Hi, the thin-wall packaging moulders we talk to can't find people to stand at the press. They want a side-entry take-out robot: it reaches into the mould from beside the press, fetches the cups and sets them out on its own conveyor for a packing head. Plan on 60 a year. One has to cost us no more than about €30,000 in parts and labour. We're a small machine-building shop: tooling above roughly €3,000 for one part never pays back, and 1.5 m is the longest seat we can machine.

A shot is eight cups, two columns of four, 116 mm apart across and 160 mm in height. A cup is 106 mm over the rim, 48 high and 90 at the base. Some moulds leave it on the core, others in the cavity. The mould's centre is 1,545 mm above the floor and up to 900 mm past our frame; the press's side starts 400 mm past it. From press to press the parting line moves by up to 350 mm. A shot comes every 5 s, and the mould may stand open for us for 1 s at most. Tool and cups together can weigh 5 kg. The packing head wants four lanes 116 mm apart and rows 223 mm apart, on a belt we can set anywhere from 950 to 1,100 mm high.

Keep it within 3.9 m long, 2.9 m high and 750 kg, and no deeper than 1.15 m from the aisle to the frame's press side, arm drawn back. There's three-phase 220 V for 4.7 kW continuous, and air at 6 bar. The press plug is EUROMAP 67. People in the aisle should see in but not reach in; the site's fence closes the press side and the belt's outlet. A stop or a power cut must not drop cups or let anything sink. The belt's running surface is wiped wet every shift.

## Design

**Getting in and out of the mould**

Two clocks matter: 1 s of open mould and 5 s per shot. The tool must travel from a waiting place short of the press to 900 mm past the frame, move in to grip, back off and leave. It must also come back over the belt to hand over the cups, a total stroke of about 1.2 m.

A single sliding ram is the simple answer. With 300 mm between its bearings it is 1.5 m long, and at the hand-over its tail would stand 0.8 m out into the aisle. So the arm is a telescope: a fixed beam, a middle stage and a tip. A second belt loops round two idlers on the stage, with one run clamped to the beam and the other to the tip, so the tip moves twice as far as the stage. The stage runs from -285 to 415 mm, the tip from -570 to 830. Drawn back, the stage stays about 100 mm inside the frame's front.

Every kilogram at the tip counts four times at the motor. I estimate 14 kg for the stage and 10 kg at the tip with the 5 kg tool load, so 14 + 4 x 10 = 54 kg, plus the motor's own inertia. The 3 kW servo gives 9.8 N m; through 5:1 and a 40-tooth pulley of 8 mm pitch that is 9.8 x 5 x 0.95 / 0.051 = 910 N rated and about 2,700 N peak. With the rotor I expect 37 m/s² at the stage. Reaching 900 mm takes 365 mm of stage, 2 x √(0.365 / 37) = 0.2 s. Two such moves at peak in 5 s make 2,700 x √(0.4 / 5) = 760 N, below the rating, if the moves outside the press are gentler.

Approach and retreat run along the press. The parting line varies, so an air cylinder with fixed ends won't do. A 750 W servo drives a 28-tooth, module 2 pinion on a rack: 2.4 x 5 x 0.95 / 0.028 = 407 N rated, 1,200 N peak, over 500 mm. It carries about 86 kg, so 55 mm takes roughly 0.13 s. In, grip, back, out: 0.66 s, which leaves a third of a second for the vacuum.

**Who sets the cups down?**

The arm could carry a lift and a flip of its own. That is about 15 kg more at the tip, or 60 kg at the motor, and it would double the load. Instead a second carriage on the same gantry rails takes over the cups, swings them down through 90 degrees and lowers them.

The price decides its drives. The lift needs many heights, so it gets a servo. The traverse, the flip and the side shift each have two working ends, so air cylinders do, and I save three servos with their drives.

- Lift: 2.4 x 5 x 0.95 / 0.0255 = 447 N against 20 kg, or 200 N.
- Traverse, 25 bore: 205 N at 5 bar on the weak side. About 35 kg at 1 m/s brings 18 J, plus up to 3.5 J of push over 12 mm, to a 30 J shock absorber.
- Flip, 40 bore with 25 mm of lever: 528 N x 0.025 = 13 N m. Lifting a 5 kg tool 150 mm from the pivot takes 7.4 N m, and head and slide about 2 more.

The mould's columns are already 116 mm apart, so two shots fill four lanes if the gripper shifts 232 mm for the second one. The rows are harder: 160 mm in the mould, 223 on the belt. A gripper that spreads would put slides and weight on the flip. I let the gripper release pair by pair while the belt steps 63 mm in between. That costs valves and no extra slides. Cups off a core are held from inside, so there the gripper must lift out by 50 mm before each step.

Both tools hold their pads 69 mm in front of the truss on stems, with an 86 mm ring behind each pad. The pad reaches the floor of a 48 mm cup from inside, or takes the base from outside, so core and cavity moulds use the same tool.

**Frame and floor**

Stopping the arm pushes the frame with 14 x 37 + 10 x 74, about 1.3 kN. Without the conveyor the robot weighs about 603 kg; on a slippery floor (friction 0.2) that holds 1.2 kN. Ballast with a useful margin would pass the 750 kg limit, so the four foot discs sit over M12 floor anchors.

The frame is sawn S235 hollow section, welded: 80 x 80 x 6 posts over 100 x 100 x 8 runners. The upper frame is one weldment, screwed to the runners at its posts; the two cross members are screwed between the runners by end flanges. The gantry is two 60 x 80 x 5 tubes. At full reach the arm tips most of its load onto the rear one, some 135 kg by my estimate; at mid-span that bends it 1,320 x 1280³ / (48 x 210,000 x 1.13 million) = 0.24 mm. Pads 1,320 mm long are welded on, then milled with an edge to push the rails against; that fits our 1.5 m. The upper guards' three uprights are screwed on afterwards, so they don't stand in the cutter's way.

At 60 a year, injection moulds and die-casting dies are out. The tooling allowance goes into extrusion dies for the arm: the 80 x 100 beam and the 40 x 100 stage, both 6063, with both rail seats and their datum rib milled in one set-up. Whether each die stays below €3,000 isn't shown; I still need the die maker's prices. Carriage plates, most brackets and the lift belt's clamps are milled 6061. Guards and cabinet are laser-cut, folded sheet. Turned pins and the pinion are C45. Rails, reducers, servos, belts, cylinders and pads are bought.

The conveyor stands on castors by itself. Hand wheels on M16 screws set its height. The sheet under the belt and the rollers are stainless because of the wet wiping.

**Cables, assembly, stopping**

The carriages' lines run from the cabinet in two chains of 75 mm radius, lying on their sides in a tray behind the gantry; that is 7.5 times the thickest cable. Smaller chains feed the tip and the column.

The telescope is built and belted on the bench, then hung under its carriage. The stacker follows, then cabinet, conveyor and guards. For service the hood comes off by its screws. The conveyor weighs 708 - 603 = 105 kg, too much for hands to lift over the frame's right cross member, whose top is at 195 mm. So the conveyor rolls in first and that cross member is screwed in after it; it comes out again before the conveyor rolls away.

On a stop, the drives brake at peak torque; 0.3 s later power drops and spring brakes hold all three servos. The lift's brake holds 3.2 x 5 / 0.0255 = 628 N against 200. The ejector valves are open without current, so the vacuum stays on.

**Check against the brief**

- Mould open 1 s: 0.66 s calculated without vacuum time; to be tested.
- Shot every 5 s: traverse 0.7, hand-over 0.2, return 0.8, flip and shift 0.7, lower 0.4, release 0.8, raise 0.4, flip back 0.4, in all 4.4 s; to be tested. Cups off a core need six short lift strokes more, about 0.1 s each. That makes 5.0 s with no margin, so for core moulds I count the target as missed. If the carriage sets off while the gripper flips back, it is 5.0 - 0.4 = 4.6 s; the clearance to the arm has to be worked out. The belt's run of 892 mm takes 2.6 s and fits before the next set-down.
- Reach 900 mm: met, 1,000. Waiting clear of the press at 400: met, 374.
- Parting line 350 mm plus a 55 mm stroke: met, 500 mm of travel.
- Load of 5 kg: met by the drives' forces; the flip's time at full load, the arm's droop at full reach and its sway after the strip move are to be tested.
- Lanes and rows: met, 116 and 223 mm. Belt height: met, 935 to 1,150 mm; at 1,100 the loaded gripper still swings about 30 mm above standing cups.
- Length 3.5 m, height 2.7 m to the top of the guards, depth 1.11 m from the front foot discs to the air regulator's gauge: met. Mass: about 708 kg, which leaves 42 kg, and the missing end stops and rod lock still come out of that; to be weighed.
- Power: the motors' shaft ratings alone add up to 4.68 kW, but the cycle needs far less. An entry stroke takes about 73 kg x 3.7² / 2 = 0.5 kJ, so four in 5 s average 0.4 kW. With the other motors at full rating and 10 A at 24 V it is 0.4 + 1.68 + 0.24 = 2.3 kW before losses. Met for continuous load; peaks are to be tested on a site's supply.
- Press plug: met, by a 50-pole EUROMAP 67 socket on the cabinet. Aisle guards: windows in front and a clear pane at the left end close these two sides up to about 1.9 m. The carriages run above that, some 370 mm behind the front, so people could reach over the top: ISO 13857 asks for more distance. Steel panels with windows therefore close both sides on up to 2.7 m, for 42 kg more; behind a guard of that height the standard asks for no distance: met. The right end is open below 1.3 m for the belt and above 1.9 m, and relies on the site's fence; how high and how far off it stands there has to be asked of the buyer.
- Stop or power cut: missed for the flip. Cups are held while air lasts; if it fails too, the gripper would lose them at once, so its ejectors have non-return valves like the take-out tool's. How long these hold has to be tested. The lift's brake keeps it up, but the flip is held only by air trapped behind its closed valve and may creep; to be tested. The flip needs a spring-applied rod lock, for which room has to be found.
- Wet wiping: met. The sheet under the belt is stainless, and so are the rollers; in blackened mild steel, wet every shift, they would rust.
- €30,000: not costed, so not shown; suppliers' prices and our hours have to be added up before release. Air on three axes, sawn tube and bought guides serve it.

Two more hazards stay open. Both carriages share one pair of rails, and only the controller keeps them apart; they need an interlock that doesn't depend on it. The servo axes' urethane buffers suit jogging speed only, but a runaway arm brings 0.5 kJ toward the aisle at working speed, and 73 x 5.3² / 2 = 1.0 kJ at the motor's 5,000 rpm. The aisle's protection misses that case: these axes need end stops for full speed, to be worked out.

The model that follows still lacks four things: these end stops, the carriages' interlock, the flip's rod lock and the carriage's earlier start for core moulds. All of them have to be in before its release.

design.py (build123d, millimetres) builds the pieces and their assembly, and ends with product, the parts list, where each made piece names the folder of its shop programs. Part 1 of 6:

FILE: design.py
"""Side-entry take-out robot with stacker and conveyor. x runs along the conveyor, y toward the press."""
import math
from collections import defaultdict, namedtuple
from contextlib import contextmanager

from build123d import *


X, Y, Z = Vector(1, 0, 0), Vector(0, 1, 0), Vector(0, 0, 1)
SIDES = (-1, 1)
CUT = Mode.SUBTRACT


def grid(a, b):
    return [(i * a / 2, j * b / 2) for i in SIDES for j in SIDES]


def bolt_circle(d):
    return grid(d / math.sqrt(2), d / math.sqrt(2))


def row(count, pitch):
    return [(k - (count - 1) / 2) * pitch for k in range(count)]


def side_by_side(diameters, gap=0.4):
    """Diameter and offset of each line in a flat bundle."""
    width = sum(diameters) + gap * (len(diameters) - 1)
    return [(d, sum(diameters[:k]) + k * gap + (d - width) / 2) for k, d in enumerate(diameters)]


# Metric screws: ISO 261 pitch, tap drill, ISO 273 clearance, ISO 4762 and ISO 7380 heads
PITCH = {3: 0.5, 4: 0.7, 5: 0.8, 6: 1, 8: 1.25, 10: 1.5, 12: 1.75, 14: 1.5, 16: 2}
CORE = {3: 2.5, 4: 3.3, 5: 4.2, 6: 5, 8: 6.8, 10: 8.5, 12: 10.2, 14: 12.5, 16: 14}
CLEAR = {3: 3.4, 4: 4.5, 5: 5.5, 6: 6.6, 8: 9, 10: 11, 12: 13.5, 16: 17.5}
HEAD = {3: 5.5, 4: 7, 5: 8.5, 6: 10, 8: 13, 10: 16, 12: 18}
BUTTON = {4: 7.6, 5: 9.5, 6: 10.5, 8: 14}
SOCKET = {3: 2.5, 4: 3, 5: 4, 6: 5, 8: 6, 10: 8, 12: 10}
SUNK = {m: m + 0.5 for m in HEAD}
END_WASHER = {5: (20, 3), 6: (20, 3), 8: (28, 5), 12: (40, 6)}  # on shaft ends
LEAD_IN, SEAT_TIGHT, JOURNAL_TIGHT = 0.5, 0.02, 0.01  # bearing seats N7, journals k6
DOWEL_D, DOWEL_L, DOWEL_SLOT = 6, 20, (2, 6.05, 12)  # ISO 2338 m6 in holes H7; the second of a pair meets a short slot

# Base
FRAME_L, FRAME_W = 1400, 1000
RUNNER, RUNNER_L, RUNNER_TOP = 100, 1780, 195
RUNNER_WALL, TUBE_WALL, CAP_T = 8, 6, 4  # EN 10210 hollow sections, walls
FOOT_D, FOOT_T, FOOT_SPAN, ANCHOR_D, ANCHOR_SPAN = 160, 20, 1620, 13.5, 100  # the discs go over M12 floor anchors, set beforehand by template, which take the arm's recoil
STUD_D, STUD_TOP, STUD_FLATS, STUD_FLATS_L = 30, 285, 24, 25
STUD_PITCH, STUD_THREAD, LOCK_NUT = 1.5, 235, (45, 7)  # lock nut KM6
SPIGOT_D, FOOT_RECESS, SWIVEL_PLAY = 20, (30, 12), 0.2  # the stud turns in its anchored disc
STUD_END = FOOT_RECESS[1] - SWIVEL_PLAY
FOOT_NUT_D, FOOT_NUT_L, FOOT_NUT_FLANGE = 45, 30, 6
POST_PLATE = (180, 100, 20)
POST_PLATE_HOLES = grid(136, 56)
POST_FOOT_T, POST_FOOT_HOLES = 15, grid(40, 40)

# Frame
POST, POST_TOP = 80, 1925
POST_Z = RUNNER_TOP + POST_PLATE[2] + POST_FOOT_T
POST_X, POST_Y = (POST / 2, FRAME_L - POST / 2), (POST / 2, FRAME_W - POST / 2)
SPAN_X, SPAN_Y = FRAME_L - 2 * POST, FRAME_W - 2 * POST
CROSS_SPAN, CROSS_FLANGE, CROSS_FLANGE_HOLES = FRAME_W - POST - RUNNER, (180, 100, 12), grid(140, 60)  # between the runners
SIDE_RAIL_Z = (700, 1340, 1870)
SLIM_RAIL, SLIM_WALL = 40, 5  # rails behind the panels
REAR_RAIL, REAR_RAIL_Z, REAR_FLANGE, REAR_FLANGE_HOLES = 60, 1000, (76, 116, 12), grid(40, 90)
TIE_PLATE, TIE_PLATE_Z, TIE_PLATE_HOLES, SPARE_HOLE = (76, 120, 8), 675, grid(36, 84), (20, 1270)
GANTRY_Y, GANTRY_W, GANTRY_Z, GANTRY_H, GANTRY_TUBE = 590, 270, 1910, 80, 60
GANTRY_TOP, GANTRY_BACK = GANTRY_Z + GANTRY_H, GANTRY_Y + GANTRY_W / 2
PAD_W, PAD_T = 30, 8
PAD_EDGE, DATUM_H = 2, 3  # milled edges that rails and rack are pushed against
RAIL_Z, RAIL_Y = GANTRY_TOP + PAD_T, (GANTRY_Y - 100, GANTRY_Y + 100)
GANTRY_RAIL_L, GANTRY_RAIL_X = 1320, 700
TRAY_Y, TRAY_Z, TRAY_W, TRAY_H, TRAY_T = 880, 1872, 240, 20, 3
TRAY_WAY_AT, TRAY_WAY = (130, 956), (86, 56, 10)

# Guards
TIERS = (225, 690, 1310, 1930, 2730)
LEFT_PANEL_L, LEFT_DROP, TOP_EDGE = 996, 28, 70  # the upper left panel hangs lower and laps the cabinet's rail
GUARD_SEAT, GUARD_FOOT_T = POST_TOP - CAP_T + POST_FOOT_T, 12  # on top of three corner posts
GUARD_POST_Z = GUARD_SEAT + GUARD_FOOT_T
GUARD_POST_L = TIERS[4] - CAP_T - GUARD_POST_Z
PANEL_L, PANEL_DEPTH, PANEL_GAP, PANEL_EDGE = 1396, 12, 2, 18
PANEL_T, PANE_T, PANE_LAP, MULLION_W, MULLION_L = 2, 4, 15, 25, 590
END_PANEL_L, END_PANEL_Y = 960, 520
WINDOW_L, END_WINDOW_L, WINDOW_H, WINDOW_R, WINDOW_PITCH = 536, 694, 352, 60, 596
GUARD_SCREWS = [(y, z) for y in POST_Y for z in (260, 670, 1080, 1490)] + [(POST_Y[0], 1830)]  # a clear pane shuts the left end
PANE_WASHER = (6.6, 22, 2)  # ISO 7094

# Profile rail guides, HIWIN HGH sizes
Guide = namedtuple("Guide", "width rail_h screw clear sunk height block_w block_l holes")
HG20 = Guide(20, 17.5, 5, 6, 8.5, 30, 44, 77.5, grid(36, 32))
HG15 = Guide(15, 15, 4, 4.5, 5.3, 28, 34, 61.4, grid(26, 26))
RAIL_PITCH = 60

# Servos and their 5:1 planetary reducers
Drive = namedtuple("Drive", "square flange length pilot circle screw shaft shaft_key gear_l out_pilot out_circle out_screw out_d out_l end_screw key")
SMALL = Drive(80, 8, 178, 70, 90, 5, 19, 6, 109, 60, 70, 6, 20, 40, 8, 6)
LARGE = Drive(130, 12, 216, 110, 145, 8, 24, 8, 110, 90, 108, 8, 32, 50, 12, 10)
RATIO, SHOULDER, MOTOR_SHAFT_L = 5, 6, 35

# Strip axis
DECK_Z, DECK_T, DECK_BACK = RAIL_Z + HG20.height, 20, 760
DECK_TOP = DECK_Z + DECK_T
ARM_X, ARM_Z = 170, 1585
STRIP_PLATE_W, STRIP_PLATE_FRONT, STRIP_BLOCKS = 220, 368, row(2, 130)
STRIP_RANGE, MOULD_STRIP = [0, 500], 55
DUCT_W, DUCT_DEPTH, DUCT_END, DUCT_COVER_T, DUCT_COVER_Y, DUCT_COVER_HOLES = 46, 12, 505, 1.5, 737, grid(62, 26)  # takes the cables over the rear rail
MODULE, BACKLASH, PINION_TEETH, PINION_L, HUB_D = 2, 0.1, 28, 43, 34
KEYWAY_DEPTH = {5: 2.3, 6: 2.8, 8: 3.3, 10: 3.3}  # DIN 6885
RACK, RACK_L, RACK_X, RACK_Y, RACK_HOLES = 20, 750, 415, 458, row(7, 115)
RACK_BACK, RACK_SUNK = 8, 7
PINION_R = MODULE * PINION_TEETH / 2
PINION_X, PINION_Y = 157, RACK_Y + RACK_BACK - RACK + MODULE - PINION_R
HANGER_T, HANGER_NECK, HANGER_SHOULDER, HANGER_FOOT = 15, 124, 192, 480
HANGER_DROP = 9  # the shoulders lie so far under the gantry, and pass under the overtravel switch
HANGER_TOP_HOLES, HANGER_DOWELS, HANGER_FOOT_HOLES, HANGER_FOOT_Z = row(3, 44), row(2, 44), row(5, 105), 18
HANGER_WINDOWS = {30: [(38, 212), (76, 212), (116, 178)], 11: [(116, 150)], 44: [(55, 145), (55, 75), (115, 75), (180, 62)]}  # by diameter, to either side
HANGER_RIB, HANGER_RIB_TOE, HANGER_RIB_SLOT, HANGER_RIB_SLOT_AT = (68, 12, 284), (22, 50), (20, 36), (22, 194)
HANGER_RIB_SCREWS, HANGER_RIB_TOP_HOLES = (50, 140, 244), (30, 54)
WEB_T, WEB_H, WEB_Z, WEB_Y, WEB_HOLES = 12, 130, 1945, row(2, 76), row(2, 90)

# Entry arm; y is measured from the front of the frame
BEAM_W, BEAM_H, BEAM_L, BEAM_Y = 80, 100, 1000, 800
BEAM_WALL, RIB_W, RIB_H, RIB_WALL, BEAM_PORTS = 9, 50, 35, 12, grid(63, 83)
BEAM_WINDOW, BEAM_WINDOWS = (110, 22), [(455, -22), (380, -3)]  # in the far and the near wall
HANGER_X, HANGER_FACE = row(2, RIB_W + HANGER_T), RIB_W / 2 + HANGER_T
BEAM_NEAR, BEAM_FAR, BEAM_TOP, BEAM_BOTTOM = BEAM_Y - BEAM_L / 2, BEAM_Y + BEAM_L / 2, ARM_Z + BEAM_H / 2, ARM_Z - BEAM_H / 2
ARM_RAILS, ENTRY_RAIL_L, TIP_RAIL_L, TIP_RAIL_Y = row(2, 56), 960, 900, 900
ENTRY_RANGE = [-285, 415]  # the tip goes twice as far
MOTOR_Y, MOUNT_W, MOUNT_L, MOUNT_T = 225, 136, 128, 15
MOUNT_CHEEK_T, MOUNT_CHEEK_H, MOUNT_RIB_L = 10, 65, MOUNT_L - MOUNT_W / 2
FLOOR_SCREWS, CHEEK_BACK_SCREWS, CHEEK_FLOOR_SCREWS = row(2, 100), (12, 52), ((28, 48), (35, 105))
CHEEK_X = row(2, MOUNT_W - MOUNT_CHEEK_T)
CHEEK_FLOOR_HOLES = [(x, -y) for x, side in zip(CHEEK_X, CHEEK_FLOOR_SCREWS) for y in side]
STAGE_W, STAGE_L, STAGE_Y = 40, 960, 880
STAGE_X = ARM_X + BEAM_W / 2 + HG20.height + STAGE_W / 2
STAGE_WALL, STAGE_CHORD, STAGE_BLOCKS, STAGE_LUGS = 6, 12, (660, 810), (610, 860)
STAGE_PORTS = row(2, BEAM_H - STAGE_CHORD)
STAGE_END = (60, 155, 8)
TIP_X, TIP_T, TIP_NEAR, TIP_BLOCKS = STAGE_X + STAGE_W / 2 + HG15.height, 12, 735, (770, 880)
TOOL_Y, TOOL_Z = 1170, 1545
TIP_NOSE, TOOL_SEATS = (90, 60), (0, -100)

Belt = namedtuple("Belt", "pitch teeth width back outside groove clamp clamp_holes screw")
HTD8 = Belt(8, 40, 30, 2.5, 100.5, 2.6, (100, 54, 12), grid(64, 42), 6)
HTD5 = Belt(5, 32, 25, 1.5, 49.8, 1.6, (70, 44, 8), grid(50, 33), 4)
ENTRY_BELT_Z, PULLEY_FLANGE = 1506, 1.5
ENTRY_IDLER_Y, ENTRY_IDLER_W, DRIVER_Y, DRIVER_T, DRIVER_HOLES = 1215, 34, 660, 15, row(3, 40)
FORK_W, FORK_GAP, FORK_REACH, FORK_BACK, TAKE_UP = 44, 36, 58, 80, 5
FORK_H, FORK_SCREWS = 2 * (BEAM_BOTTOM - ENTRY_BELT_Z), row(2, 36)
ENTRY_RUN_X = ARM_X + HTD8.outside / 2 + HTD8.back
IDLER_D, DOUBLER_D, IDLER_W, IDLER_COLLAR, PIN_BORE = 60, 50, 29, 10, 8.4  # steel cords want 60 on the belt's back
ECCENTRIC, PIN_FLATS = 1.5, 24  # a pin is turned to tighten its belt
DOUBLER_X, DOUBLER_Y = STAGE_X + 6, (430, 1260)  # the belt, which rides on its teeth, passes the entry motor's flange
DOUBLER_Z, DOUBLER_RUN = BEAM_TOP + IDLER_COLLAR + IDLER_W / 2, DOUBLER_D / 2 + HTD5.back
BEAM_ANCHOR_Y, TIP_ANCHOR_Y, ANCHOR_HOLES = 910, 780, [(-10, -7), (10, -7)]
BEAM_ANCHOR_T, TIP_ANCHOR_T = DOUBLER_X - DOUBLER_RUN - ARM_X - RIB_W / 2, TIP_X - DOUBLER_X - DOUBLER_RUN
ANCHOR_TOP = DOUBLER_Z + HTD5.clamp[1] / 2
Bearing = namedtuple("Bearing", "name bore outside width inner")
B6002, B6004 = Bearing("6002", 15, 32, 9, 20.4), Bearing("6004", 20, 42, 12, 27)  # ISO 15
JOURNAL, SEAT_DEPTH = B6002.bore + JOURNAL_TIGHT, B6002.width + 0.4  # the depth takes up the width of column and bed

# Stacker; x and y of its pieces are measured from the column's axis
COLUMN_X, COLUMN_Y, COLUMN_W, COLUMN_D, COLUMN_TOP = 1070, 600, 50, 80, 2522
COLUMN_Z, COLUMN_WALL, COLUMN_PORTS = 1600, 8, grid(39, 69)
COLUMN_CAP_T, COVER_W, COVER_D, COVER_T, COVER_SCREWS = 10, 64, 42, 1.5, row(2, 42)
COVER_Z, COVER_BLOCK_T, COVER_BLOCK_HOLES = 1700, 12, row(2, 16)
STACKER_X, STACKER_W, STACKER_FRONT, STACKER_BLOCKS = 22, 160, 445, row(2, 80)
APRON, APRON_SCREWS = (174, 54, 10), (-56, 6, 48)
TRAVERSE_RANGE, LIFT_RANGE = [-400, 100], [-500, 0]
LIFT_RAIL_L, LIFT_RAIL_Y, LIFT_RAIL_Z = 700, 26, 2170
SADDLE_X, SADDLE_T, SADDLE_TOE = COLUMN_W / 2 + HG20.height, 15, -86
SADDLE_Z, SADDLE_SUNK, SADDLE_SCREWS, LIFT_BLOCKS = 1845, 8.5, (-62, -10, 35), (1886, 1978)
BRACE, BRACE_Y, BRACE_SIDE_HOLES, BRACE_TOP_HOLES = (32, 72, 70), -36, grid(24, 40), [(20, y) for y in row(3, 26)]
GUSSET_T, GUSSET_SCREWS = 10, (1860, 1890)
LIFT_PLATE_Y, LIFT_PLATE_T, LIFT_PLATE_NECK, LIFT_PLATE_SCREWS = 3, 12, 24, (1890, 1930)
LIFT_NECK_T, LIFT_NECK_Z, LIFT_SCREW_Y = 25, 1813, (9, 22)  # thick above the reducer, against the overhung drive's jolt at each end of the traverse
LIFT_PLATE_RELIEF = (46, 1660)  # the lower belt clamp passes here
LIFT_PULLEY_X, LIFT_PULLEY_Z, LIFT_COLLAR = 95, 1770, 7
LIFT_BELT_Y = LIFT_PLATE_Y - LIFT_COLLAR - IDLER_W / 2
LIFT_BELT_X = COLUMN_W / 2 + 4  # its teeth face the column
LIFT_IDLER_X, LIFT_IDLER_Z = LIFT_BELT_X + HTD5.back + IDLER_D / 2, row(2, HTD5.outside + 2 * HTD5.back + IDLER_D)
LIFT_CLAMP, LIFT_CLAMP_Z, LIFT_CLAMP_HOLES, CLAMP_FLANGE, CLAMP_RIB = (46, 42, 22), (1624, 2484), grid(25, 32), 11, 24
CLAMP_SEAT, CLAMP_TEETH, TOOTH_GAP, CLAMP_WAY = LIFT_BELT_X - COLUMN_W / 2, row(9, HTD5.pitch), (3.2, 2.2), (HTD5.width + 0.6, 1)
HEEL, HEEL_GAP, TENSION_SLOT = (9, 15), 3, 5  # the upper base slides by one tooth to tighten the belt
LIFT_WRAP = math.pi * (IDLER_D / 2 + HTD5.outside / 2 + HTD5.back) + 2 * (LIFT_PULLEY_X - LIFT_IDLER_X - LIFT_IDLER_Z[1])
LIFT_BELT_L = HTD5.pitch * round((LIFT_CLAMP_Z[1] - LIFT_CLAMP_Z[0] + LIFT_CLAMP[0] + LIFT_WRAP) / HTD5.pitch)
LOW_LUG, HIGH_LUG = (49, 1672), (LIFT_BELT_Y, 1936)

# Flip unit
PIVOT_X, FLIP_Z, CRANK, HEAD_FACE, HEAD_W, HEAD_GAP_Z, HEAD_HOLES = -85, 1565, 25, 55, 78, 11, grid(50, 40)
FLIP_CHEEK_T, FLIP_CHEEK_Z, FLIP_CHEEK_HOLES, FLIP_SHAFT_D = 12, 1645, grid(16, 60), 18
CLEVIS_Z, CLEVIS_T, CLEVIS_HOLES, EYE_GAP, EYE_PIN, EAR = 1800, 12, grid(52, 18), 15, 10, 10
FLIP_SHAFT_L, FLIP_SHOULDER = COLUMN_D + 2 * FLIP_CHEEK_T - 0.4, COLUMN_D / 2 + FLIP_CHEEK_T - B6002.width
HEAD_BACK, HEAD_LOW, HEAD_TOP, SPARE_STROKE, HOSE_HOLE = 18, 30, 40, 5, (-21, 1715)
STOP_BAR, STOP_BAR_X, STOP_BAR_HOLES, STOP_SCREW_L = (15, COLUMN_D, 88), 45.5, row(2, 24), 45
FLIP_STOPS = [(HEAD_BACK, 22, 30), (HEAD_LOW, 22, -33)]  # the stop screws' tips, for 0 and 90 degrees
STOP_PAD_D, STOP_PAD_T = 15, 6  # their heads, faced with 3 of urethane, bear the cylinder's whole push

# Side shift: a guided rodless cylinder, its carriage on the flip head and its barrel behind the gripper
SHIFT_PLATE, SHIFT_PLATE_Z, SHIFT_HOLES = (156, 76, 10), -8, grid(140, 30)
SHIFT_BORE, SHIFT_BARREL, SHIFT_CAP, SHIFT_CARRIAGE = 16, (44, 28), (16, 34), (156, 52, 40)

# Air cylinders, ISO 6432 style
TRAVERSE_Y, TRAVERSE_Z, TRAVERSE_NOSE_X, TRAVERSE_BODY_L, NOSE_D, NOSE_L = 742, 1940, 681, 570, 22, 22
CYLINDER_FOOT_T, CYLINDER_FOOT_H, CYLINDER_FOOT_HOLES = 12, 33, row(2, 32)
ROD_D, ROD_PITCH, JOINT_D, JOINT_L, JOINT_SOCKET, JOINT_STUD = 10, 1.25, 24, 30, 10, 23  # floating joint on the rod
CYLINDER_FEET = (TRAVERSE_NOSE_X - TRAVERSE_BODY_L - CYLINDER_FOOT_T / 2, TRAVERSE_NOSE_X + CYLINDER_FOOT_T / 2)

# Stops, switches and energy chains
BUFFER_D, BUFFER_L, LUG, LUG_EYE, LUG_HOLES = 20, 15, (15, 32, 22), 12, row(2, 20)
STOP, STOP_HOLES, STRIP_STOPS, STOP_Z = (40, 20, 25), (-13, -2), (30, 622), 1975
SWITCH, SWITCH_HOLES, STRIP_SWITCH_X, STRIP_LIMIT, LIFT_SWITCH = (30, 18, 10), row(2, 16), 132, (712, 680), (65, 1632)
ENTRY_SWITCH_X, ENTRY_SWITCH_Y = 22, (343, 1113)
SWITCH_SPACER = (3.2, 8, 8)  # brings the lift's switch in line with the rib of the lower belt clamp
BRACKET_T, BRACKET_SCREWS, STRIP_BRACKET_X, ROD_BRACKET_X = 15, (736, 752), 76, 1160
DAMPER_D, DAMPER_L, DAMPER_OUT, DAMPER_AT, DAMPER_HOLDER, DAMPER_SCREWS = 14, 70, 8, (23, 15), (60, 45, 30), row(4, 14)
DAMPER_X = [ROD_BRACKET_X + end + s * (BRACKET_T / 2 + DAMPER_OUT + DAMPER_HOLDER[0] / 2) for s, end in zip(SIDES, TRAVERSE_RANGE)]
CHAIN_H, CHAIN_R, CHAIN_W, CHAIN_Y, CHAIN_HOLES = 20, 38, 44, -23, [(-12, -17), (12, -17)]
COLUMN_CHAIN, CHAIN_FOOT, CHAIN_FOOT_HOLES = (15, 347), (60, 30, 10), row(2, 52)  # both strands
CHAIN_END, CHAIN_END_HOLES, CHAIN_PLAY = (30, CHAIN_H, 8), row(2, 16), 0.1
TRAY_CHAIN_R, TRAY_CHAIN_W, NEAR_LANE, FEED_LANE, CHAIN_TAB = 75, 60, 790, 970, 17  # on their sides; 7.5 diameters of the thickest cable
FAR_LANE, CHAIN_Z = NEAR_LANE + 2 * TRAY_CHAIN_R, TRAY_Z + TRAY_T + TRAY_CHAIN_W / 2
Chain = namedtuple("Chain", "x near far")  # its moving end and both strands
STRIP_CHAIN, STACKER_CHAIN = Chain(228, 285, 40), Chain(1090, 85, 230)
CHAIN_EXIT, STACKER_LEADS_X = 55, 990  # the stacker's leads rise aslant, over the bend of the strip's chain
CHAIN_DRIVER_T, CHAIN_DRIVER_Z = 4, CHAIN_Z + TRAY_CHAIN_W / 2 + CHAIN_PLAY + CHAIN_END[2]
TROUGH, TROUGH_T, TROUGH_X, TROUGH_Y, TROUGH_Z = (600, 80, 14), 1.5, STAGE_X + 17, 750, BEAM_TOP + 53  # passes between the entry motor and the tool
TROUGH_POST_X, TROUGH_POSTS = STAGE_X + 8, row(3, 240)
TIP_CHAIN_W, TIP_CHAIN_R, TIP_CHAIN_BEND, TIP_CHAIN_ENDS, CHAIN_BRACKET_T, CHAIN_BRACKET_Z = 22, 28, 500, (965, 820), 3, BEAM_TOP + 17
TIP_CHAIN_Z = TROUGH_Z + TROUGH_T + TIP_CHAIN_W / 2
CHAIN_BRACKET_X = (ARM_X + RIB_W / 2, TIP_X + TIP_T + CHAIN_BRACKET_T)
CHAIN_BRACKET_TOP = TIP_CHAIN_Z + TIP_CHAIN_W / 2 + CHAIN_PLAY + CHAIN_END[2] + CHAIN_BRACKET_T
GUIDE_W, GUIDE_H, GUIDE_T, GUIDE_Y, GUIDE_HOLES = 68, 198, 5, 65, [(-12, 32), (12, 32)]
CHAIN_FOOT_Z = COLUMN_TOP + COLUMN_CAP_T + COLUMN_CHAIN[0] - COLUMN_CHAIN[1] + CHAIN_FOOT[1] / 2

# Tools
CUP_RIM, CUP_MOUTH, CUP_BASE, CUP_H = 106, 97, 90, 48
LANE_PITCH, CAVITY_PITCH, ROW_PITCH = 116, 160, 223  # across, up the tool, and along the belt; one pitch across serves tool and belt
TOOL_W, TOOL_H, TOOL_T, TOOL_BAR, TOOL_CROSS_BAR = 200, 504, 6, 11, 24
PADS = [(y, z) for y in row(2, LANE_PITCH) for z in row(4, CAVITY_PITCH)]
TOOL_HOLES, TOOL_BAND, EJECTOR, EJECTOR_HOLES = grid(150, 22), 44, (120, 30, 24), row(2, 90)
RING_D, RING_BAND, RING_T, RING_HUB, SPOKE_W = 86, 7, 3, 20, 5  # a ring goes into a cup and centres it
STEM_D, STEM_L, STEM_PORT, PAD_D, PAD_L, BARB_L = 16, 50, 21, 20, 16, 14
STEM_THREAD, STEM_BORE_L, STEM_FLAT, STEM_FLAT_L, NIPPLE_L = 12, 32, 6.5, 10, 13

# Cabinet
CABINET_D, CABINET_L, CABINET_H, CABINET_Y, CABINET_Z, CABINET_R = 280, 870, 305, 565, 1682, 20
CHASSIS_T, HOOD_T, CABINET_BOLTS, HOOD_SCREWS = 4, 2, row(4, 210), grid(CABINET_L - 44, 200)
FAN_D, FAN_AT, FAN_HOLES = 116, (-140, 11), grid(105, 105)
INLET_D, INLETS = 36, [(-188, -95), (-128, -95)]
MAIN_SWITCH_AT, MAIN_SWITCH_HOLES, MAIN_SWITCH_L = (-46, -110), grid(36, 36), 40
PRESS_SOCKET, PRESS_CUT_OUT, PRESS_HOLES, PRESS_AT = (102, 56, 26), (76, 48), grid(92, 42), (-150, -60)  # EUROMAP 67: 50 poles in a housing of size 32 A
PENDANT, PENDANT_Y, PENDANT_INLET, CRADLE = (260, 170, 36), 150, (-238, -60), (270, 46, 35)
GLAND_AT, GLAND_PLATE, GLAND_HOLES = (201, 90), (124, 56, 12), row(2, 110)
GLAND_PORTS = [(y, z) for z in (12, 0, -12) for y in row(7, 12)]
BOARD, BOARD_AT, BOARD_HOLES, STANDOFF_L, PLUG_H = (140, 80, 1.6), (332, 70), grid(130, 70), 12, 9
BOARD_PLUGS = {"supply": (50, 32), "enable": (35, 32), "sensors": (-20, 32), "inputs": (-28, 8), "outputs": (27, 8), "press": (-30, -32), "valves": (30, -32)}
Unit = namedtuple("Unit", "at width height depth bought grams")
UNITS = {  # on the back wall, with 65 of air above and below the drives and 40 for wires below the switchgear
    "Entry drive": Unit((-322, 0), 110, 170, 190, "servo drive 3 kW, 3 x 220 V, 19 A, 55 A peak, safe torque off, dynamic brake, brake output", 2900),
    "Strip drive": Unit((-230, 0), 50, 160, 165, "servo drive 750 W, 220 V, 5 A, 15 A peak, safe torque off, dynamic brake, brake output", 1300),
    "Lift drive": Unit((-168, 0), 50, 160, 165, "servo drive 750 W, 220 V, 5 A, 15 A peak, safe torque off, dynamic brake, brake output", 1300),
    "Inverter": Unit((-96, 0), 68, 128, 130, "frequency inverter 200 W, 220 V", 800),
    "Power supply": Unit((-19, 0), 60, 125, 115, "power supply 220 V to 24 V 10 A", 1000),
    "Controller": Unit((48, 0), 50, 150, 120, "three-axis motion controller 24 V 12 W", 700),
    "Breaker": Unit((112, -60), 54, 85, 75, "three-pole circuit breaker C20, 400 V", 350),
    "Mains filter": Unit((172, -60), 50, 100, 85, "three-phase mains filter 20 A", 800),
    "Contactor": Unit((228, -60), 45, 85, 90, "contactor 25 A with mirror contact, coil 24 V", 500),
    "Fuse block": Unit((284, -60), 54, 85, 60, "fuse block, four two-pole branches 250 V: 10 A, 10 A, 4 A, 4 A", 200),
    "Safety relay": Unit((340, -60), 45, 100, 115, "two-channel safety relay 24 V, instant contacts and contacts delayed 0.3 s", 300),
    "Press relay": Unit((392, -60), 45, 100, 115, "safety relay 24 V with four two-channel inputs", 300),
    "Terminal block": Unit((120, 60), 70, 45, 45, "terminal block 12 poles with earth bar", 200),
}
RESISTOR = Unit((-20, 93), 60, 215, 30, "braking resistor 20 ohm 300 W with thermal switch", 700)  # lies outside on the back wall
AIR_UNITS = {  # on the rear end
    "Valve manifold": Unit((-170, 30), 110, 100, 45, "valve manifold, two 5/3 closed-centre and two normally open 3/2 solenoid valves 24 V 1 W, exhaust throttles", 900),
    "Air regulator": Unit((-55, 0), 50, 150, 55, "filter regulator G3/8, 0.5 to 8 bar, with gauge and lockable dump valve", 450),
}
UNIT_EAR, UNIT_EAR_T = 11, 4.6
PLASTIC_UNITS = ("Breaker", "Contactor", "Fuse block", "Safety relay", "Press relay", "Terminal block")
CHASSIS_EARTH, HOOD_EARTH, FRAME_EARTH_Y, LUG_T, LUG_TAIL = (110, 120), (-40, -100), 705, 2, 12

# Conveyor
CONVEYOR_Y, BELT_W, BELT_TOP, BELT_T = 580, 500, 1000, 2
ROLLER_X, ROLLER_D, ROLLER_L = (570, 3100), 70, 552
ROLLER_WALL, STUB_L, BED_T, BED_L, BED_SCREWS = 4, 15, 2, 1219, row(3, 500)
CROWN, CROWN_L, STUB_SEAT, STUB_TIGHT = 0.3, 150, 64, 0.06  # the rollers' tapered ends centre the belt
ROLLER_Z, CONVEYOR_X = BELT_TOP - BELT_T - ROLLER_D / 2, sum(ROLLER_X) / 2
SIDE_W, SIDE_H, SIDE_L, SIDE_OUT, SIDE_SLOTS = 30, 80, 2440, 282, row(2, 40)
BED_X = [CONVEYOR_X + x for x in row(2, SIDE_L / 2)]
END_PLATE_L, END_PLATE_H, END_PLATE_T, END_PLATE_NOSE, END_SLOT, END_SCREWS = 182, 88, 12, 6, (44, 162), (70, 150)
WORM_CIRCLE, WORM_BORE, WORM_W = 65, 14, 63  # size 030 worm gear
TORQUE_ARM_L, TORQUE_ARM_T, BUSH_D, BUSH_L = 85, 4, 24, 14
JACK_BLOCK, JACK_BLOCK_X, TAKE_UP_L = (20, 60, 17), ROLLER_X[0] + END_PLATE_L + 25, 50  # a screw on each side tightens and tracks the belt
STOP_BOX, STOP_BOX_X, STOP_BOX_HOLES, STOP_BOX_EAR = (68, 68, 52), 2800, row(2, 84), 3
STAND_X, BAR, SLEEVE, SLEEVE_Z, SLEEVE_TOP = (910, 2640), 40, 64, 110, 630
PIVOT_PLATE_R, PIVOT_PLATE_T, PIVOT_Z, PIVOT_SLOT_R, PIVOT_SCREWS = 57, 3, 874, 44, row(2, 80)
LEG_Y = SIDE_OUT - PIVOT_PLATE_T - BAR / 2
LEG_Z, LEG_TOP, LEG_PLAY, LEG_SUNK, SLEEVE_PORTS, LEG_FOOT_T = 175, 895, 1, 12, grid(50, 50), 15
LONG_BAR_Z, FIXED_BAR_Z, LIFT_BAR_Z, TOP_BAR_Z = (282, 598), 560, 195, 852
SPACER_D, LEG_SPACER_L, HEIGHT_RANGE = 12, 13, [SLEEVE_Z - LEG_Z, 150]
JACK, JACK_L, JACK_TOP, WHEEL_D, WHEEL_HUB, WHEEL_RIM_Z = 16, 600, 760, 150, 30, 44
CASTOR_D, CASTOR_TRAIL = 75, 26
SLOT = [(4.1, 0), (4.1, 2.2), (8.25, 2.2), (8.25, 4.8), (4.1, 9)]  # slot 8: half width, depth
SLOT_NUT = [(3.9, 0.5), (3.9, 2.2), (7.8, 2.2), (7.8, 4.6), (4.6, 7.8)]
CONNECTOR_L, CONNECTOR_SCREW = 28, 18
CORNER, CORNER_W, CORNER_T, CORNER_RIB, CORNER_R, CORNER_SCREW = 30, 28, 4, 3, 42, 18  # corner brackets for slot 8
TOE_T, TIE_CORNER_Z = 9, 165  # every leg has a toe with a bracket
CUPS = [(1963 + x, CONVEYOR_Y + y) for x in row(8, ROW_PITCH) for y in row(4, LANE_PITCH)]

# Two shots fill four rows of four: one goes to the rear lanes and, with the side shift, one to the front lanes.
# The gripper lets go pair by pair, and between pairs the belt steps back for the first shot and on for the second. Then it runs on by four rows.
GRIPPER_Y, SHIFT_RANGE = CONVEYOR_Y + LANE_PITCH, [-2 * LANE_PITCH, 0]
BELT_STEP, BELT_RUN = ROW_PITCH - CAVITY_PITCH, 4 * ROW_PITCH


# ---------------------------------------------------------------- features

def at(point, z=Z, x=None):
    """A place with its z, and its x if that matters."""
    return Plane(point, x_dir=x if x is not None else (Y if abs(z.X) > 0.9 else X), z_dir=z).location


def block(x0, x1, y0, y1, z0, z1, mode=Mode.ADD):
    with Locations(((x0 + x1) / 2, (y0 + y1) / 2, (z0 + z1) / 2)):
        Box(abs(x1 - x0), abs(y1 - y0), abs(z1 - z0), mode=mode)


def bosses(points, way, d, length, mode=Mode.ADD):
    with Locations(*[at(p, way) for p in points]):
        Cylinder(d / 2, length, align=(Align.CENTER, Align.CENTER, Align.MIN), mode=mode)


def disc(d, z0, z1, mode=Mode.ADD):
    bosses([(0, 0, z0)], Z, d, z1 - z0, mode)


def holes(points, out, d, depth):
    """Holes into the face that looks toward out."""
    bosses(points, -out, d, depth, CUT)


def tapped(points, out, m, depth):
    """Blind threads, drilled three pitches deeper."""
    holes(points, out, m, depth)
    holes(points, out, CORE[m], depth + 3 * PITCH[m])


def counterbored(points, out, m, depth, sunk=None):
    holes(points, out, CLEAR[m], depth)
    holes(points, out, HEAD[m] + 1, sunk or SUNK[m])


def seat(point, out, d, depth):
    """A bore for a bearing or pilot, with its lead-in."""
    holes([point], out, d, depth)
    with Locations(at(point, -out)):
        Cone(d / 2 + LEAD_IN, d / 2, LEAD_IN, align=(Align.CENTER, Align.CENTER, Align.MIN), mode=CUT)


def level(points, z):
    return [(x, y, z) for x, y in points]


def outline(plane, corners, radius=0):
    with BuildSketch(plane) as sketch:
        Polygon(*corners, align=None)
        if radius:
            fillet(sketch.vertices(), radius)
    return sketch.sketch


def slab(length, width, z0, z1, radius, mode=Mode.ADD):
    extrude(outline(Plane.XY.offset(z0), [grid(length, width)[k] for k in (0, 2, 3, 1)], radius), z1 - z0, mode=mode)


def hexagon(flats, z0, z1, mode=Mode.ADD):
    with BuildSketch(Plane.XY.offset(z0)) as sketch:
        RegularPolygon(flats / 2, 6, major_radius=False)
    extrude(sketch.sketch, z1 - z0, mode=mode)


def turned(*profile):
    """A body of revolution about z from (diameter, z) corners."""
    revolve(outline(Plane.XZ, [(d / 2, z) for d, z in profile]), Axis.Z)


def tube(plane, width, height, wall, length, both=True):
    with BuildSketch(plane) as section:
        RectangleRounded(width, height, 1.5 * wall)
        RectangleRounded(width - 2 * wall, height - 2 * wall, 0.5 * wall, mode=CUT)
    extrude(section.sketch, length / 2 if both else length, both=both)


def channel(plane, width, leg, t, radius):
    """The section of a sheet bent to a U, its back on the plane's x axis."""
    with BuildSketch(plane) as section:
        with Locations((0, leg)):
            RectangleRounded(width, 2 * leg, radius + t)
            RectangleRounded(width - 2 * t, 2 * (leg - t), radius, mode=CUT)
            Rectangle(width, leg, align=(Align.CENTER, Align.MIN), mode=CUT)
    return section.sketch


def bent_angle(width, reach, height, t, radius):
    """A strip bent to an L about x, its legs along y and z."""
    extrude(channel(Plane.YZ.shift_origin((0, reach, 0)), 2 * reach, height, t, radius), width / 2, both=True)
    block(-width, width, reach, 2 * reach, 0, height, CUT)


def pan(length, width, depth, t):
    """A sheet on z = 0 with four lips."""
    relief = 2 * t + 1
    extrude(channel(Plane.YZ, width, depth, t, t), length / 2 - relief, both=True)
    extrude(channel(Plane.XZ, length, depth, t, t), width / 2 - relief, both=True)


def t_slots(*mouths):
    """Slots in the sketch at (x, y, angle); at angle 0 a slot opens toward -y."""
    with Locations(*[Location((x, y), angle) for x, y, angle in mouths]):
        Polygon(*SLOT, *[(-w, d) for w, d in SLOT[::-1]], align=None, mode=CUT)


def rail_holes(length):
    return row(int((length - 20) // RAIL_PITCH) + 1, RAIL_PITCH)


def datum_width(guide):
    """The rib between two rails of the arm."""
    return ARM_RAILS[1] - ARM_RAILS[0] - guide.width


def end_link_holes(end):
    """Along x, for the link at a tray chain's end."""
    return [end + CHAIN_END[0] / 2 + x for x in CHAIN_END_HOLES]


def fixed_end(chain):
    return chain.x + chain.near - chain.far


def reducer_seat(drive, point, out, thickness):
    """Pilot bore and shaft way for a reducer on the face that looks toward out; returns its screws' places on the opposite face."""
    seat(point, out, drive.out_pilot, 5)
    holes([point], out, drive.out_pilot - 20, thickness)
    return [(at(point, out) * Pos(x, y, -thickness)).position for x, y in bolt_circle(drive.out_circle)]


# ---------------------------------------------------------------- base and frame

def make_runner():
    with BuildPart() as p:
        tube(Plane.YZ, RUNNER, RUNNER, RUNNER_WALL, RUNNER_L - 2 * CAP_T)
        holes([(x, 0, RUNNER / 2) for x in row(2, FOOT_SPAN)], Z, STUD_D + 2, RUNNER_WALL)
        holes([(x, 0, -RUNNER / 2) for x in row(2, FOOT_SPAN)], -Z, FOOT_NUT_D, RUNNER_WALL)
        holes([(post + x, y, RUNNER / 2) for post in row(2, FRAME_L - POST) for x, y in POST_PLATE_HOLES], Z, 8, RUNNER_WALL)
        holes([(post + x, RUNNER / 2, z) for post in row(2, FRAME_L - POST) for x, z in CROSS_FLANGE_HOLES], Y, 6, RUNNER_WALL)
    return p.part


def make_cross_member():
    with BuildPart() as p:
        tube(Plane.XZ, RUNNER, RUNNER, TUBE_WALL, CROSS_SPAN - 2 * CROSS_FLANGE[2])
        holes([(0, 0, -RUNNER / 2)], -Z, 7, TUBE_WALL)  # weld vent
    return p.part


def make_runner_cap():
    with BuildPart() as p:
        slab(RUNNER, RUNNER, 0, CAP_T, 1.5 * RUNNER_WALL)
    return p.part


def make_foot_nut():
    with BuildPart() as p:
        d = FOOT_NUT_D - 0.3
        turned((STUD_D, -FOOT_NUT_FLANGE), (54, -FOOT_NUT_FLANGE), (54, 0), (d, 0), (d, FOOT_NUT_L - 1), (d - 2, FOOT_NUT_L), (STUD_D, FOOT_NUT_L))
    return p.part


def make_foot_disc():
    with BuildPart() as p:
        turned((SPIGOT_D, FOOT_RECESS[1]), FOOT_RECESS, (FOOT_RECESS[0], 0), (FOOT_D, 0), (FOOT_D, FOOT_T - 1), (FOOT_D - 2, FOOT_T), (SPIGOT_D, FOOT_T))
        holes([(0, y, FOOT_T) for y in row(2, ANCHOR_SPAN)], Z, ANCHOR_D, FOOT_T)
    return p.part


def make_foot_stud():
    with BuildPart() as p:
        d = SPIGOT_D - SWIVEL_PLAY
        turned((0, STUD_END), (d - 2, STUD_END), (d, STUD_END + 1), (d, FOOT_T), (STUD_D - 3, FOOT_T), (STUD_D, FOOT_T + 1.5), (STUD_D, STUD_TOP - 2), (STUD_D - 4, STUD_TOP), (0, STUD_TOP))
        tapped([(0, 0, STUD_END)], -Z, 8, 14)
        for s in SIDES:
            block(s * STUD_FLATS / 2, s * STUD_D, -STUD_D, STUD_D, STUD_TOP - STUD_FLATS_L, STUD_TOP, CUT)
    return p.part


def make_post_plate():
    length, width, t = POST_PLATE
    with BuildPart() as p:
        slab(length, width, 0, t, 3)
        counterbored(level(POST_PLATE_HOLES, t), Z, 8, t)
        counterbored(level(POST_FOOT_HOLES, 0), -Z, 10, t)
    return p.part


def make_post_foot():
    with BuildPart() as p:
        slab(POST, POST, 0, POST_FOOT_T, 1.5 * TUBE_WALL)
        holes(level(POST_FOOT_HOLES, POST_FOOT_T), Z, 10, POST_FOOT_T)
    return p.part


def make_post_cap():
    with BuildPart() as p:
        slab(POST, POST, 0, CAP_T, 1.5 * TUBE_WALL)
    return p.part


def panel_height(tier):
    return TIERS[tier + 1] - TIERS[tier] - PANEL_GAP


def panel_middle(tier):
    return (TIERS[tier] + TIERS[tier + 1]) / 2


def panel_screws(length, tier):
    return grid(length - 2 * PANEL_EDGE, panel_height(tier) - 2 * (TOP_EDGE if tier == 3 else PANEL_EDGE))


def post(right, rear):
    """A corner post with the threads for what is screwed to it."""
    side = SIDES[right]
    with BuildPart() as p:
        tube(Plane.XY, POST, POST, TUBE_WALL, POST_TOP - CAP_T - POST_Z, both=False)
        if not rear:
            holes([(FRAME_L / 2 + x - POST_X[right], -POST / 2, panel_middle(k) + z - POST_Z) for k in range(3) for x, z in panel_screws(PANEL_L, k) if x * side > 0], -Y, 6, TUBE_WALL)
        if right:
            holes([(POST / 2, END_PANEL_Y + y - POST_Y[rear], panel_middle(2) + z - POST_Z) for y, z in panel_screws(END_PANEL_L, 2) if y * SIDES[rear] > 0], X, 6, TUBE_WALL)
            holes([(x, -SIDES[rear] * POST / 2, TIE_PLATE_Z + z - POST_Z) for x, z in TIE_PLATE_HOLES], Y * -SIDES[rear], 6, TUBE_WALL)
        else:
            holes([(-POST / 2, 0, z - POST_Z) for y, z in GUARD_SCREWS if y == POST_Y[rear]], -X, 6, TUBE_WALL)
        if rear:
            holes([(-side * POST / 2, y, REAR_RAIL_Z + z - POST_Z) for y, z in REAR_FLANGE_HOLES], X * -side, 6, TUBE_WALL)
        if rear and right:
            holes([(SPARE_HOLE[0], -POST / 2, SPARE_HOLE[1] - POST_Z)], -Y, 8, TUBE_WALL)
    return p.part


def make_front_left_post():
    return post(right=False, rear=False)


def make_front_right_post():
    return post(right=True, rear=False)


def make_rear_left_post():
    return post(right=False, rear=True)


def make_rear_right_post():
    return post(right=True, rear=True)


def make_side_rail():
    with BuildPart() as p:
        tube(Plane.XZ, POST, POST, TUBE_WALL, SPAN_Y)
        holes([(0, 0, -POST / 2)], -Z, 7, TUBE_WALL)  # weld vent
    return p.part


def make_cabinet_rail():
    with BuildPart() as p:
        add(make_side_rail())
        holes([(-POST / 2, CABINET_Y - FRAME_W / 2 + y, 0) for y in CABINET_BOLTS], -X, 6, TUBE_WALL)
        holes([(0, FRAME_EARTH_Y - FRAME_W / 2, -POST / 2)], -Z, 4, TUBE_WALL)
    return p.part


def slim_rail(length):
    with BuildPart() as p:
        tube(Plane.YZ, SLIM_RAIL, POST, SLIM_WALL, length)
        holes([(0, 0, -POST / 2)], -Z, 7, SLIM_WALL)  # weld vent
    return p.part


def make_front_rail():
    return slim_rail(SPAN_X)


def make_end_rail():
    return slim_rail(SPAN_Y)


def make_rear_rail():
    with BuildPart() as p:
        tube(Plane.YZ, REAR_RAIL, REAR_RAIL, SLIM_WALL, SPAN_X - 2 * REAR_FLANGE[2])
        holes([(0, 0, -REAR_RAIL / 2)], -Z, 7, SLIM_WALL)  # weld vent
    return p.part


def bolted_plate(size, pattern):
    with BuildPart() as p:
        slab(size[0], size[1], 0, size[2], 4)
        holes(level(pattern, size[2]), Z, CLEAR[6], size[2])
    return p.part


def make_rear_flange():
    return bolted_plate(REAR_FLANGE, REAR_FLANGE_HOLES)


def make_cross_flange():
    return bolted_plate(CROSS_FLANGE, CROSS_FLANGE_HOLES)


def make_tie_plate():
    return bolted_plate(TIE_PLATE, TIE_PLATE_HOLES)


def mitred_tube(length):
    """A side of the gantry along x, its long face toward +y."""
    half, w = length / 2, GANTRY_TUBE / 2
    with BuildPart() as p:
        tube(Plane.YZ, GANTRY_TUBE, GANTRY_H, SLIM_WALL, length)
        extrude(outline(Plane.XY, [(-half, w), (2 * w - half, -w), (half - 2 * w, -w), (half, w)]), GANTRY_H, both=True, mode=Mode.INTERSECT)
    return p.part


def make_gantry_front_tube():
    return mitred_tube(FRAME_L)


def make_gantry_tie():
    return mitred_tube(GANTRY_W)


def make_gantry_rear_tube():
    middle, w = Vector(FRAME_L / 2, 0, GANTRY_Z + GANTRY_H / 2), GANTRY_TUBE / 2
    with BuildPart() as p:
        add(mitred_tube(FRAME_L))
        holes([Vector(x, w, TRAVERSE_Z + z) - middle for x in CYLINDER_FEET for z in CYLINDER_FOOT_HOLES], Y, 5, SLIM_WALL)
        holes([Vector(x - s * dx, w, STOP_Z) - middle for s, x in zip(SIDES, STRIP_STOPS) for dx in STOP_HOLES], Y, 5, SLIM_WALL)
        holes([Vector(x + dx, w, STOP_Z) - middle for x in DAMPER_X for dx in DAMPER_SCREWS], Y, 6, SLIM_WALL)
        holes([(STRIP_SWITCH_X + x - middle.X, -w, 0) for x in SWITCH_HOLES], -Y, 3, SLIM_WALL)
        holes([(STRIP_LIMIT[0] + x - middle.X, STRIP_LIMIT[1] - GANTRY_BACK + w, -GANTRY_H / 2) for x in SWITCH_HOLES], -Z, 3, SLIM_WALL)
    return p.part


def make_rail_pad():
    with BuildPart() as p:
        block(-GANTRY_RAIL_L / 2, GANTRY_RAIL_L / 2, -PAD_W / 2, PAD_W / 2, 0, PAD_T)
        block(-GANTRY_RAIL_L / 2, GANTRY_RAIL_L / 2, HG20.width / 2, PAD_W / 2, PAD_T, PAD_T + PAD_EDGE)
        holes([(x, 0, PAD_T) for x in rail_holes(GANTRY_RAIL_L)], Z, HG20.screw, PAD_T)
    return p.part


def make_rack_pad():
    with BuildPart() as p:
        block(-RACK_L / 2, RACK_L / 2, -6, RACK - 6, 0, PAD_T)
        block(-RACK_L / 2, RACK_L / 2, RACK_BACK, RACK - 6, PAD_T, PAD_T + PAD_EDGE)
        holes([(x, 0, PAD_T) for x in RACK_HOLES], Z, 5, PAD_T)
    return p.part


def make_cable_tray():
    with BuildPart() as p:
        extrude(channel(Plane.YZ, TRAY_W, TRAY_H, TRAY_T, TRAY_T), FRAME_L - POST - SLIM_RAIL)
        block(SPAN_X - 1, FRAME_L, FRAME_W - POST - TRAY_Y - 1, TRAY_W, 0, TRAY_H, CUT)
        with BuildSketch():
            with Locations((TRAY_WAY_AT[0] - POST, TRAY_WAY_AT[1] - TRAY_Y)):
                RectangleRounded(*TRAY_WAY)
        extrude(amount=TRAY_T, mode=CUT)
        holes([(x - POST, FAR_LANE - CHAIN_TAB - TRAY_Y, TRAY_T) for chain in (STRIP_CHAIN, STACKER_CHAIN) for x in end_link_holes(fixed_end(chain))], Z, 4, TRAY_T)
    return p.part


# ---------------------------------------------------------------- guards

def panel(length, tier, windows=(), window_l=0):
    """A tray with its show face on z = 0 and four lips."""
    with BuildPart() as p:
        pan(length, panel_height(tier), PANEL_DEPTH, PANEL_T)
        holes(level(panel_screws(length, tier), 0), -Z, CLEAR[6], PANEL_T)
        if windows:
            with BuildSketch():
                with Locations(*[(x, 0) for x in windows]):
                    RectangleRounded(window_l, WINDOW_H, WINDOW_R)
            extrude(amount=PANEL_T, mode=CUT)
    return p.part


def make_bottom_panel():
    return panel(PANEL_L, 0)


def make_side_panel():
    return panel(PANEL_L, 1, row(2, WINDOW_PITCH), WINDOW_L)


def make_end_panel():
    return panel(END_PANEL_L, 2, [0], END_WINDOW_L)


def make_top_panel():
    return panel(PANEL_L, 3, row(2, WINDOW_PITCH), WINDOW_L)


def make_left_panel():
    return panel(LEFT_PANEL_L, 3, [0], END_WINDOW_L)


def make_guard_post():
    """Carries the upper panels; alike at all three corners, with threads toward the front and the left."""
    with BuildPart() as p:
        tube(Plane.XY, SLIM_RAIL, SLIM_RAIL, SLIM_WALL, GUARD_POST_L, both=False)
        for out, drop in ((-Y, 0), (-X, LEFT_DROP)):
            holes([out * (SLIM_RAIL / 2) + Z * (panel_middle(3) - drop + z - GUARD_POST_Z) for z in row(2, panel_height(3) - 2 * TOP_EDGE)], out, 6, SLIM_WALL)
    return p.part


def make_guard_foot():
    """The guard post stands on its corner without a hole."""
    with BuildPart() as p:
        slab(POST, POST, 0, GUARD_FOOT_T, 1.5 * TUBE_WALL)
        holes(level(POST_FOOT_HOLES[1:], GUARD_FOOT_T), Z, CLEAR[10], GUARD_FOOT_T)
    return p.part


def make_guard_cap():
    with BuildPart() as p:
        slab(SLIM_RAIL, SLIM_RAIL, 0, CAP_T, 1.5 * SLIM_WALL)
    return p.part


def make_mullion():
    with BuildPart() as p:
        block(-MULLION_W / 2, MULLION_W / 2, -MULLION_L / 2, MULLION_L / 2, 0, PANEL_DEPTH - PANEL_T)
    return p.part

def pane(length):
    with BuildPart() as p:
        slab(length + 2 * PANE_LAP, WINDOW_H + 2 * PANE_LAP, 0, PANE_T, WINDOW_R + PANE_LAP)
    return p.part


def make_side_window():
    return pane(WINDOW_L)


def make_end_window():
    return pane(END_WINDOW_L)


def make_guard_pane():
    """Fills the left end round the cabinet; its holes leave it room to grow. Origin: on the floor, at the frame's front."""
    low, under, top, front = TIERS[0] + 10, CABINET_Z - CABINET_H / 2 - 4.5, SIDE_RAIL_Z[2], CABINET_Y - CABINET_L / 2 - 5
    with BuildPart() as p:
        extrude(outline(Plane.XY, [(10, low), (FRAME_W - 10, low), (FRAME_W - 10, under), (front, under), (front, top), (10, top)], 8), PANE_T)
        holes(level(GUARD_SCREWS, PANE_T), Z, 7.5, PANE_T)
    return p.part


# ---------------------------------------------------------------- strip carriage

def make_strip_plate():
    """Origin: underside, over the arm, in the middle of the gantry."""
    with BuildPart() as p:
        with BuildSketch():
            with Locations((0, (STRIP_PLATE_FRONT + DECK_BACK) / 2 - GANTRY_Y)):
                RectangleRounded(STRIP_PLATE_W, DECK_BACK - STRIP_PLATE_FRONT, 3)
        extrude(amount=DECK_T)
        counterbored([(b + x, r - GANTRY_Y + y, DECK_T) for b in STRIP_BLOCKS for r in RAIL_Y for x, y in HG20.holes], Z, 5, DECK_T)
        counterbored([(x, y, DECK_T) for x in HANGER_X for y in HANGER_TOP_HOLES], Z, 8, DECK_T)
        counterbored([(HANGER_FACE + x, 0, DECK_T) for x in HANGER_RIB_TOP_HOLES], Z, 6, DECK_T)
        counterbored([(STRIP_BRACKET_X - ARM_X, y - GANTRY_Y, DECK_T) for y in BRACKET_SCREWS], Z, 6, DECK_T)
        with BuildSketch():  # for the servo's cables
            with Locations((PINION_X - ARM_X, DUCT_END - GANTRY_Y)):
                SlotOverall(50, 22, rotation=90)
        extrude(amount=DECK_T, mode=CUT)
        block(-DUCT_W / 2, DUCT_W / 2, DUCT_END - GANTRY_Y, DECK_BACK - GANTRY_Y, 0, DUCT_DEPTH, CUT)
        holes([(0, DUCT_END - GANTRY_Y, 0)], -Z, DUCT_W, DUCT_DEPTH)
        tapped([(x, DUCT_COVER_Y - GANTRY_Y + y, 0) for x, y in DUCT_COVER_HOLES], -Z, 4, 10)
        holes([(HANGER_X[1], HANGER_DOWELS[0], DECK_T)], Z, DOWEL_D, DECK_T)
        with BuildSketch():
            with Locations((HANGER_X[1], HANGER_DOWELS[1])):
                SlotCenterToCenter(*DOWEL_SLOT[:2], rotation=90)
        extrude(amount=DOWEL_SLOT[2], mode=CUT)
        tapped([(x - ARM_X, DECK_BACK - GANTRY_Y, DECK_T / 2) for x in end_link_holes(STRIP_CHAIN.x)], Y, 5, 14)
        counterbored(reducer_seat(SMALL, (PINION_X - ARM_X, PINION_Y - GANTRY_Y, DECK_T), Z, DECK_T), -Z, SMALL.out_screw, DECK_T)
    return p.part


def make_duct_cover():
    """Keeps the cables off the rear rail; its tongue lies between the blocks. Origin: amid its screws."""
    back, w = DECK_BACK - DUCT_COVER_Y, DUCT_W / 2 + 2
    half = [(w, GANTRY_Y + HANGER_NECK / 2 + 4 - DUCT_COVER_Y), (w, -back), (w + 13, -back), (w + 13, back)]
    with BuildPart() as p:
        extrude(outline(Plane.XY, half + [(-x, y) for x, y in half[::-1]], 2), DUCT_COVER_T)
        holes(level(DUCT_COVER_HOLES, DUCT_COVER_T), Z, CLEAR[4], DUCT_COVER_T)
    return p.part


def make_chain_driver():
    """Hangs from a carriage's rear edge and draws its chain."""
    t, lane = CHAIN_DRIVER_T, NEAR_LANE - DECK_BACK
    with BuildPart() as p:
        bent_angle(CHAIN_END[0] + 4, lane + CHAIN_H / 2, DECK_TOP - CHAIN_DRIVER_Z, t, 1.5 * t)
        holes([(x, t, DECK_Z + DECK_T / 2 - CHAIN_DRIVER_Z) for x in CHAIN_END_HOLES], Y, CLEAR[5], t)
        holes([(x, lane, t) for x in CHAIN_END_HOLES], Z, CLEAR[4], t)
    return p.part


def keyway(d, key, z0, z1):
    """A bore with its keyway to DIN 6885, toward +x."""
    disc(d, z0, z1, CUT)
    block(0, d / 2 + KEYWAY_DEPTH[key], -key / 2, key / 2, z0, z1, CUT)
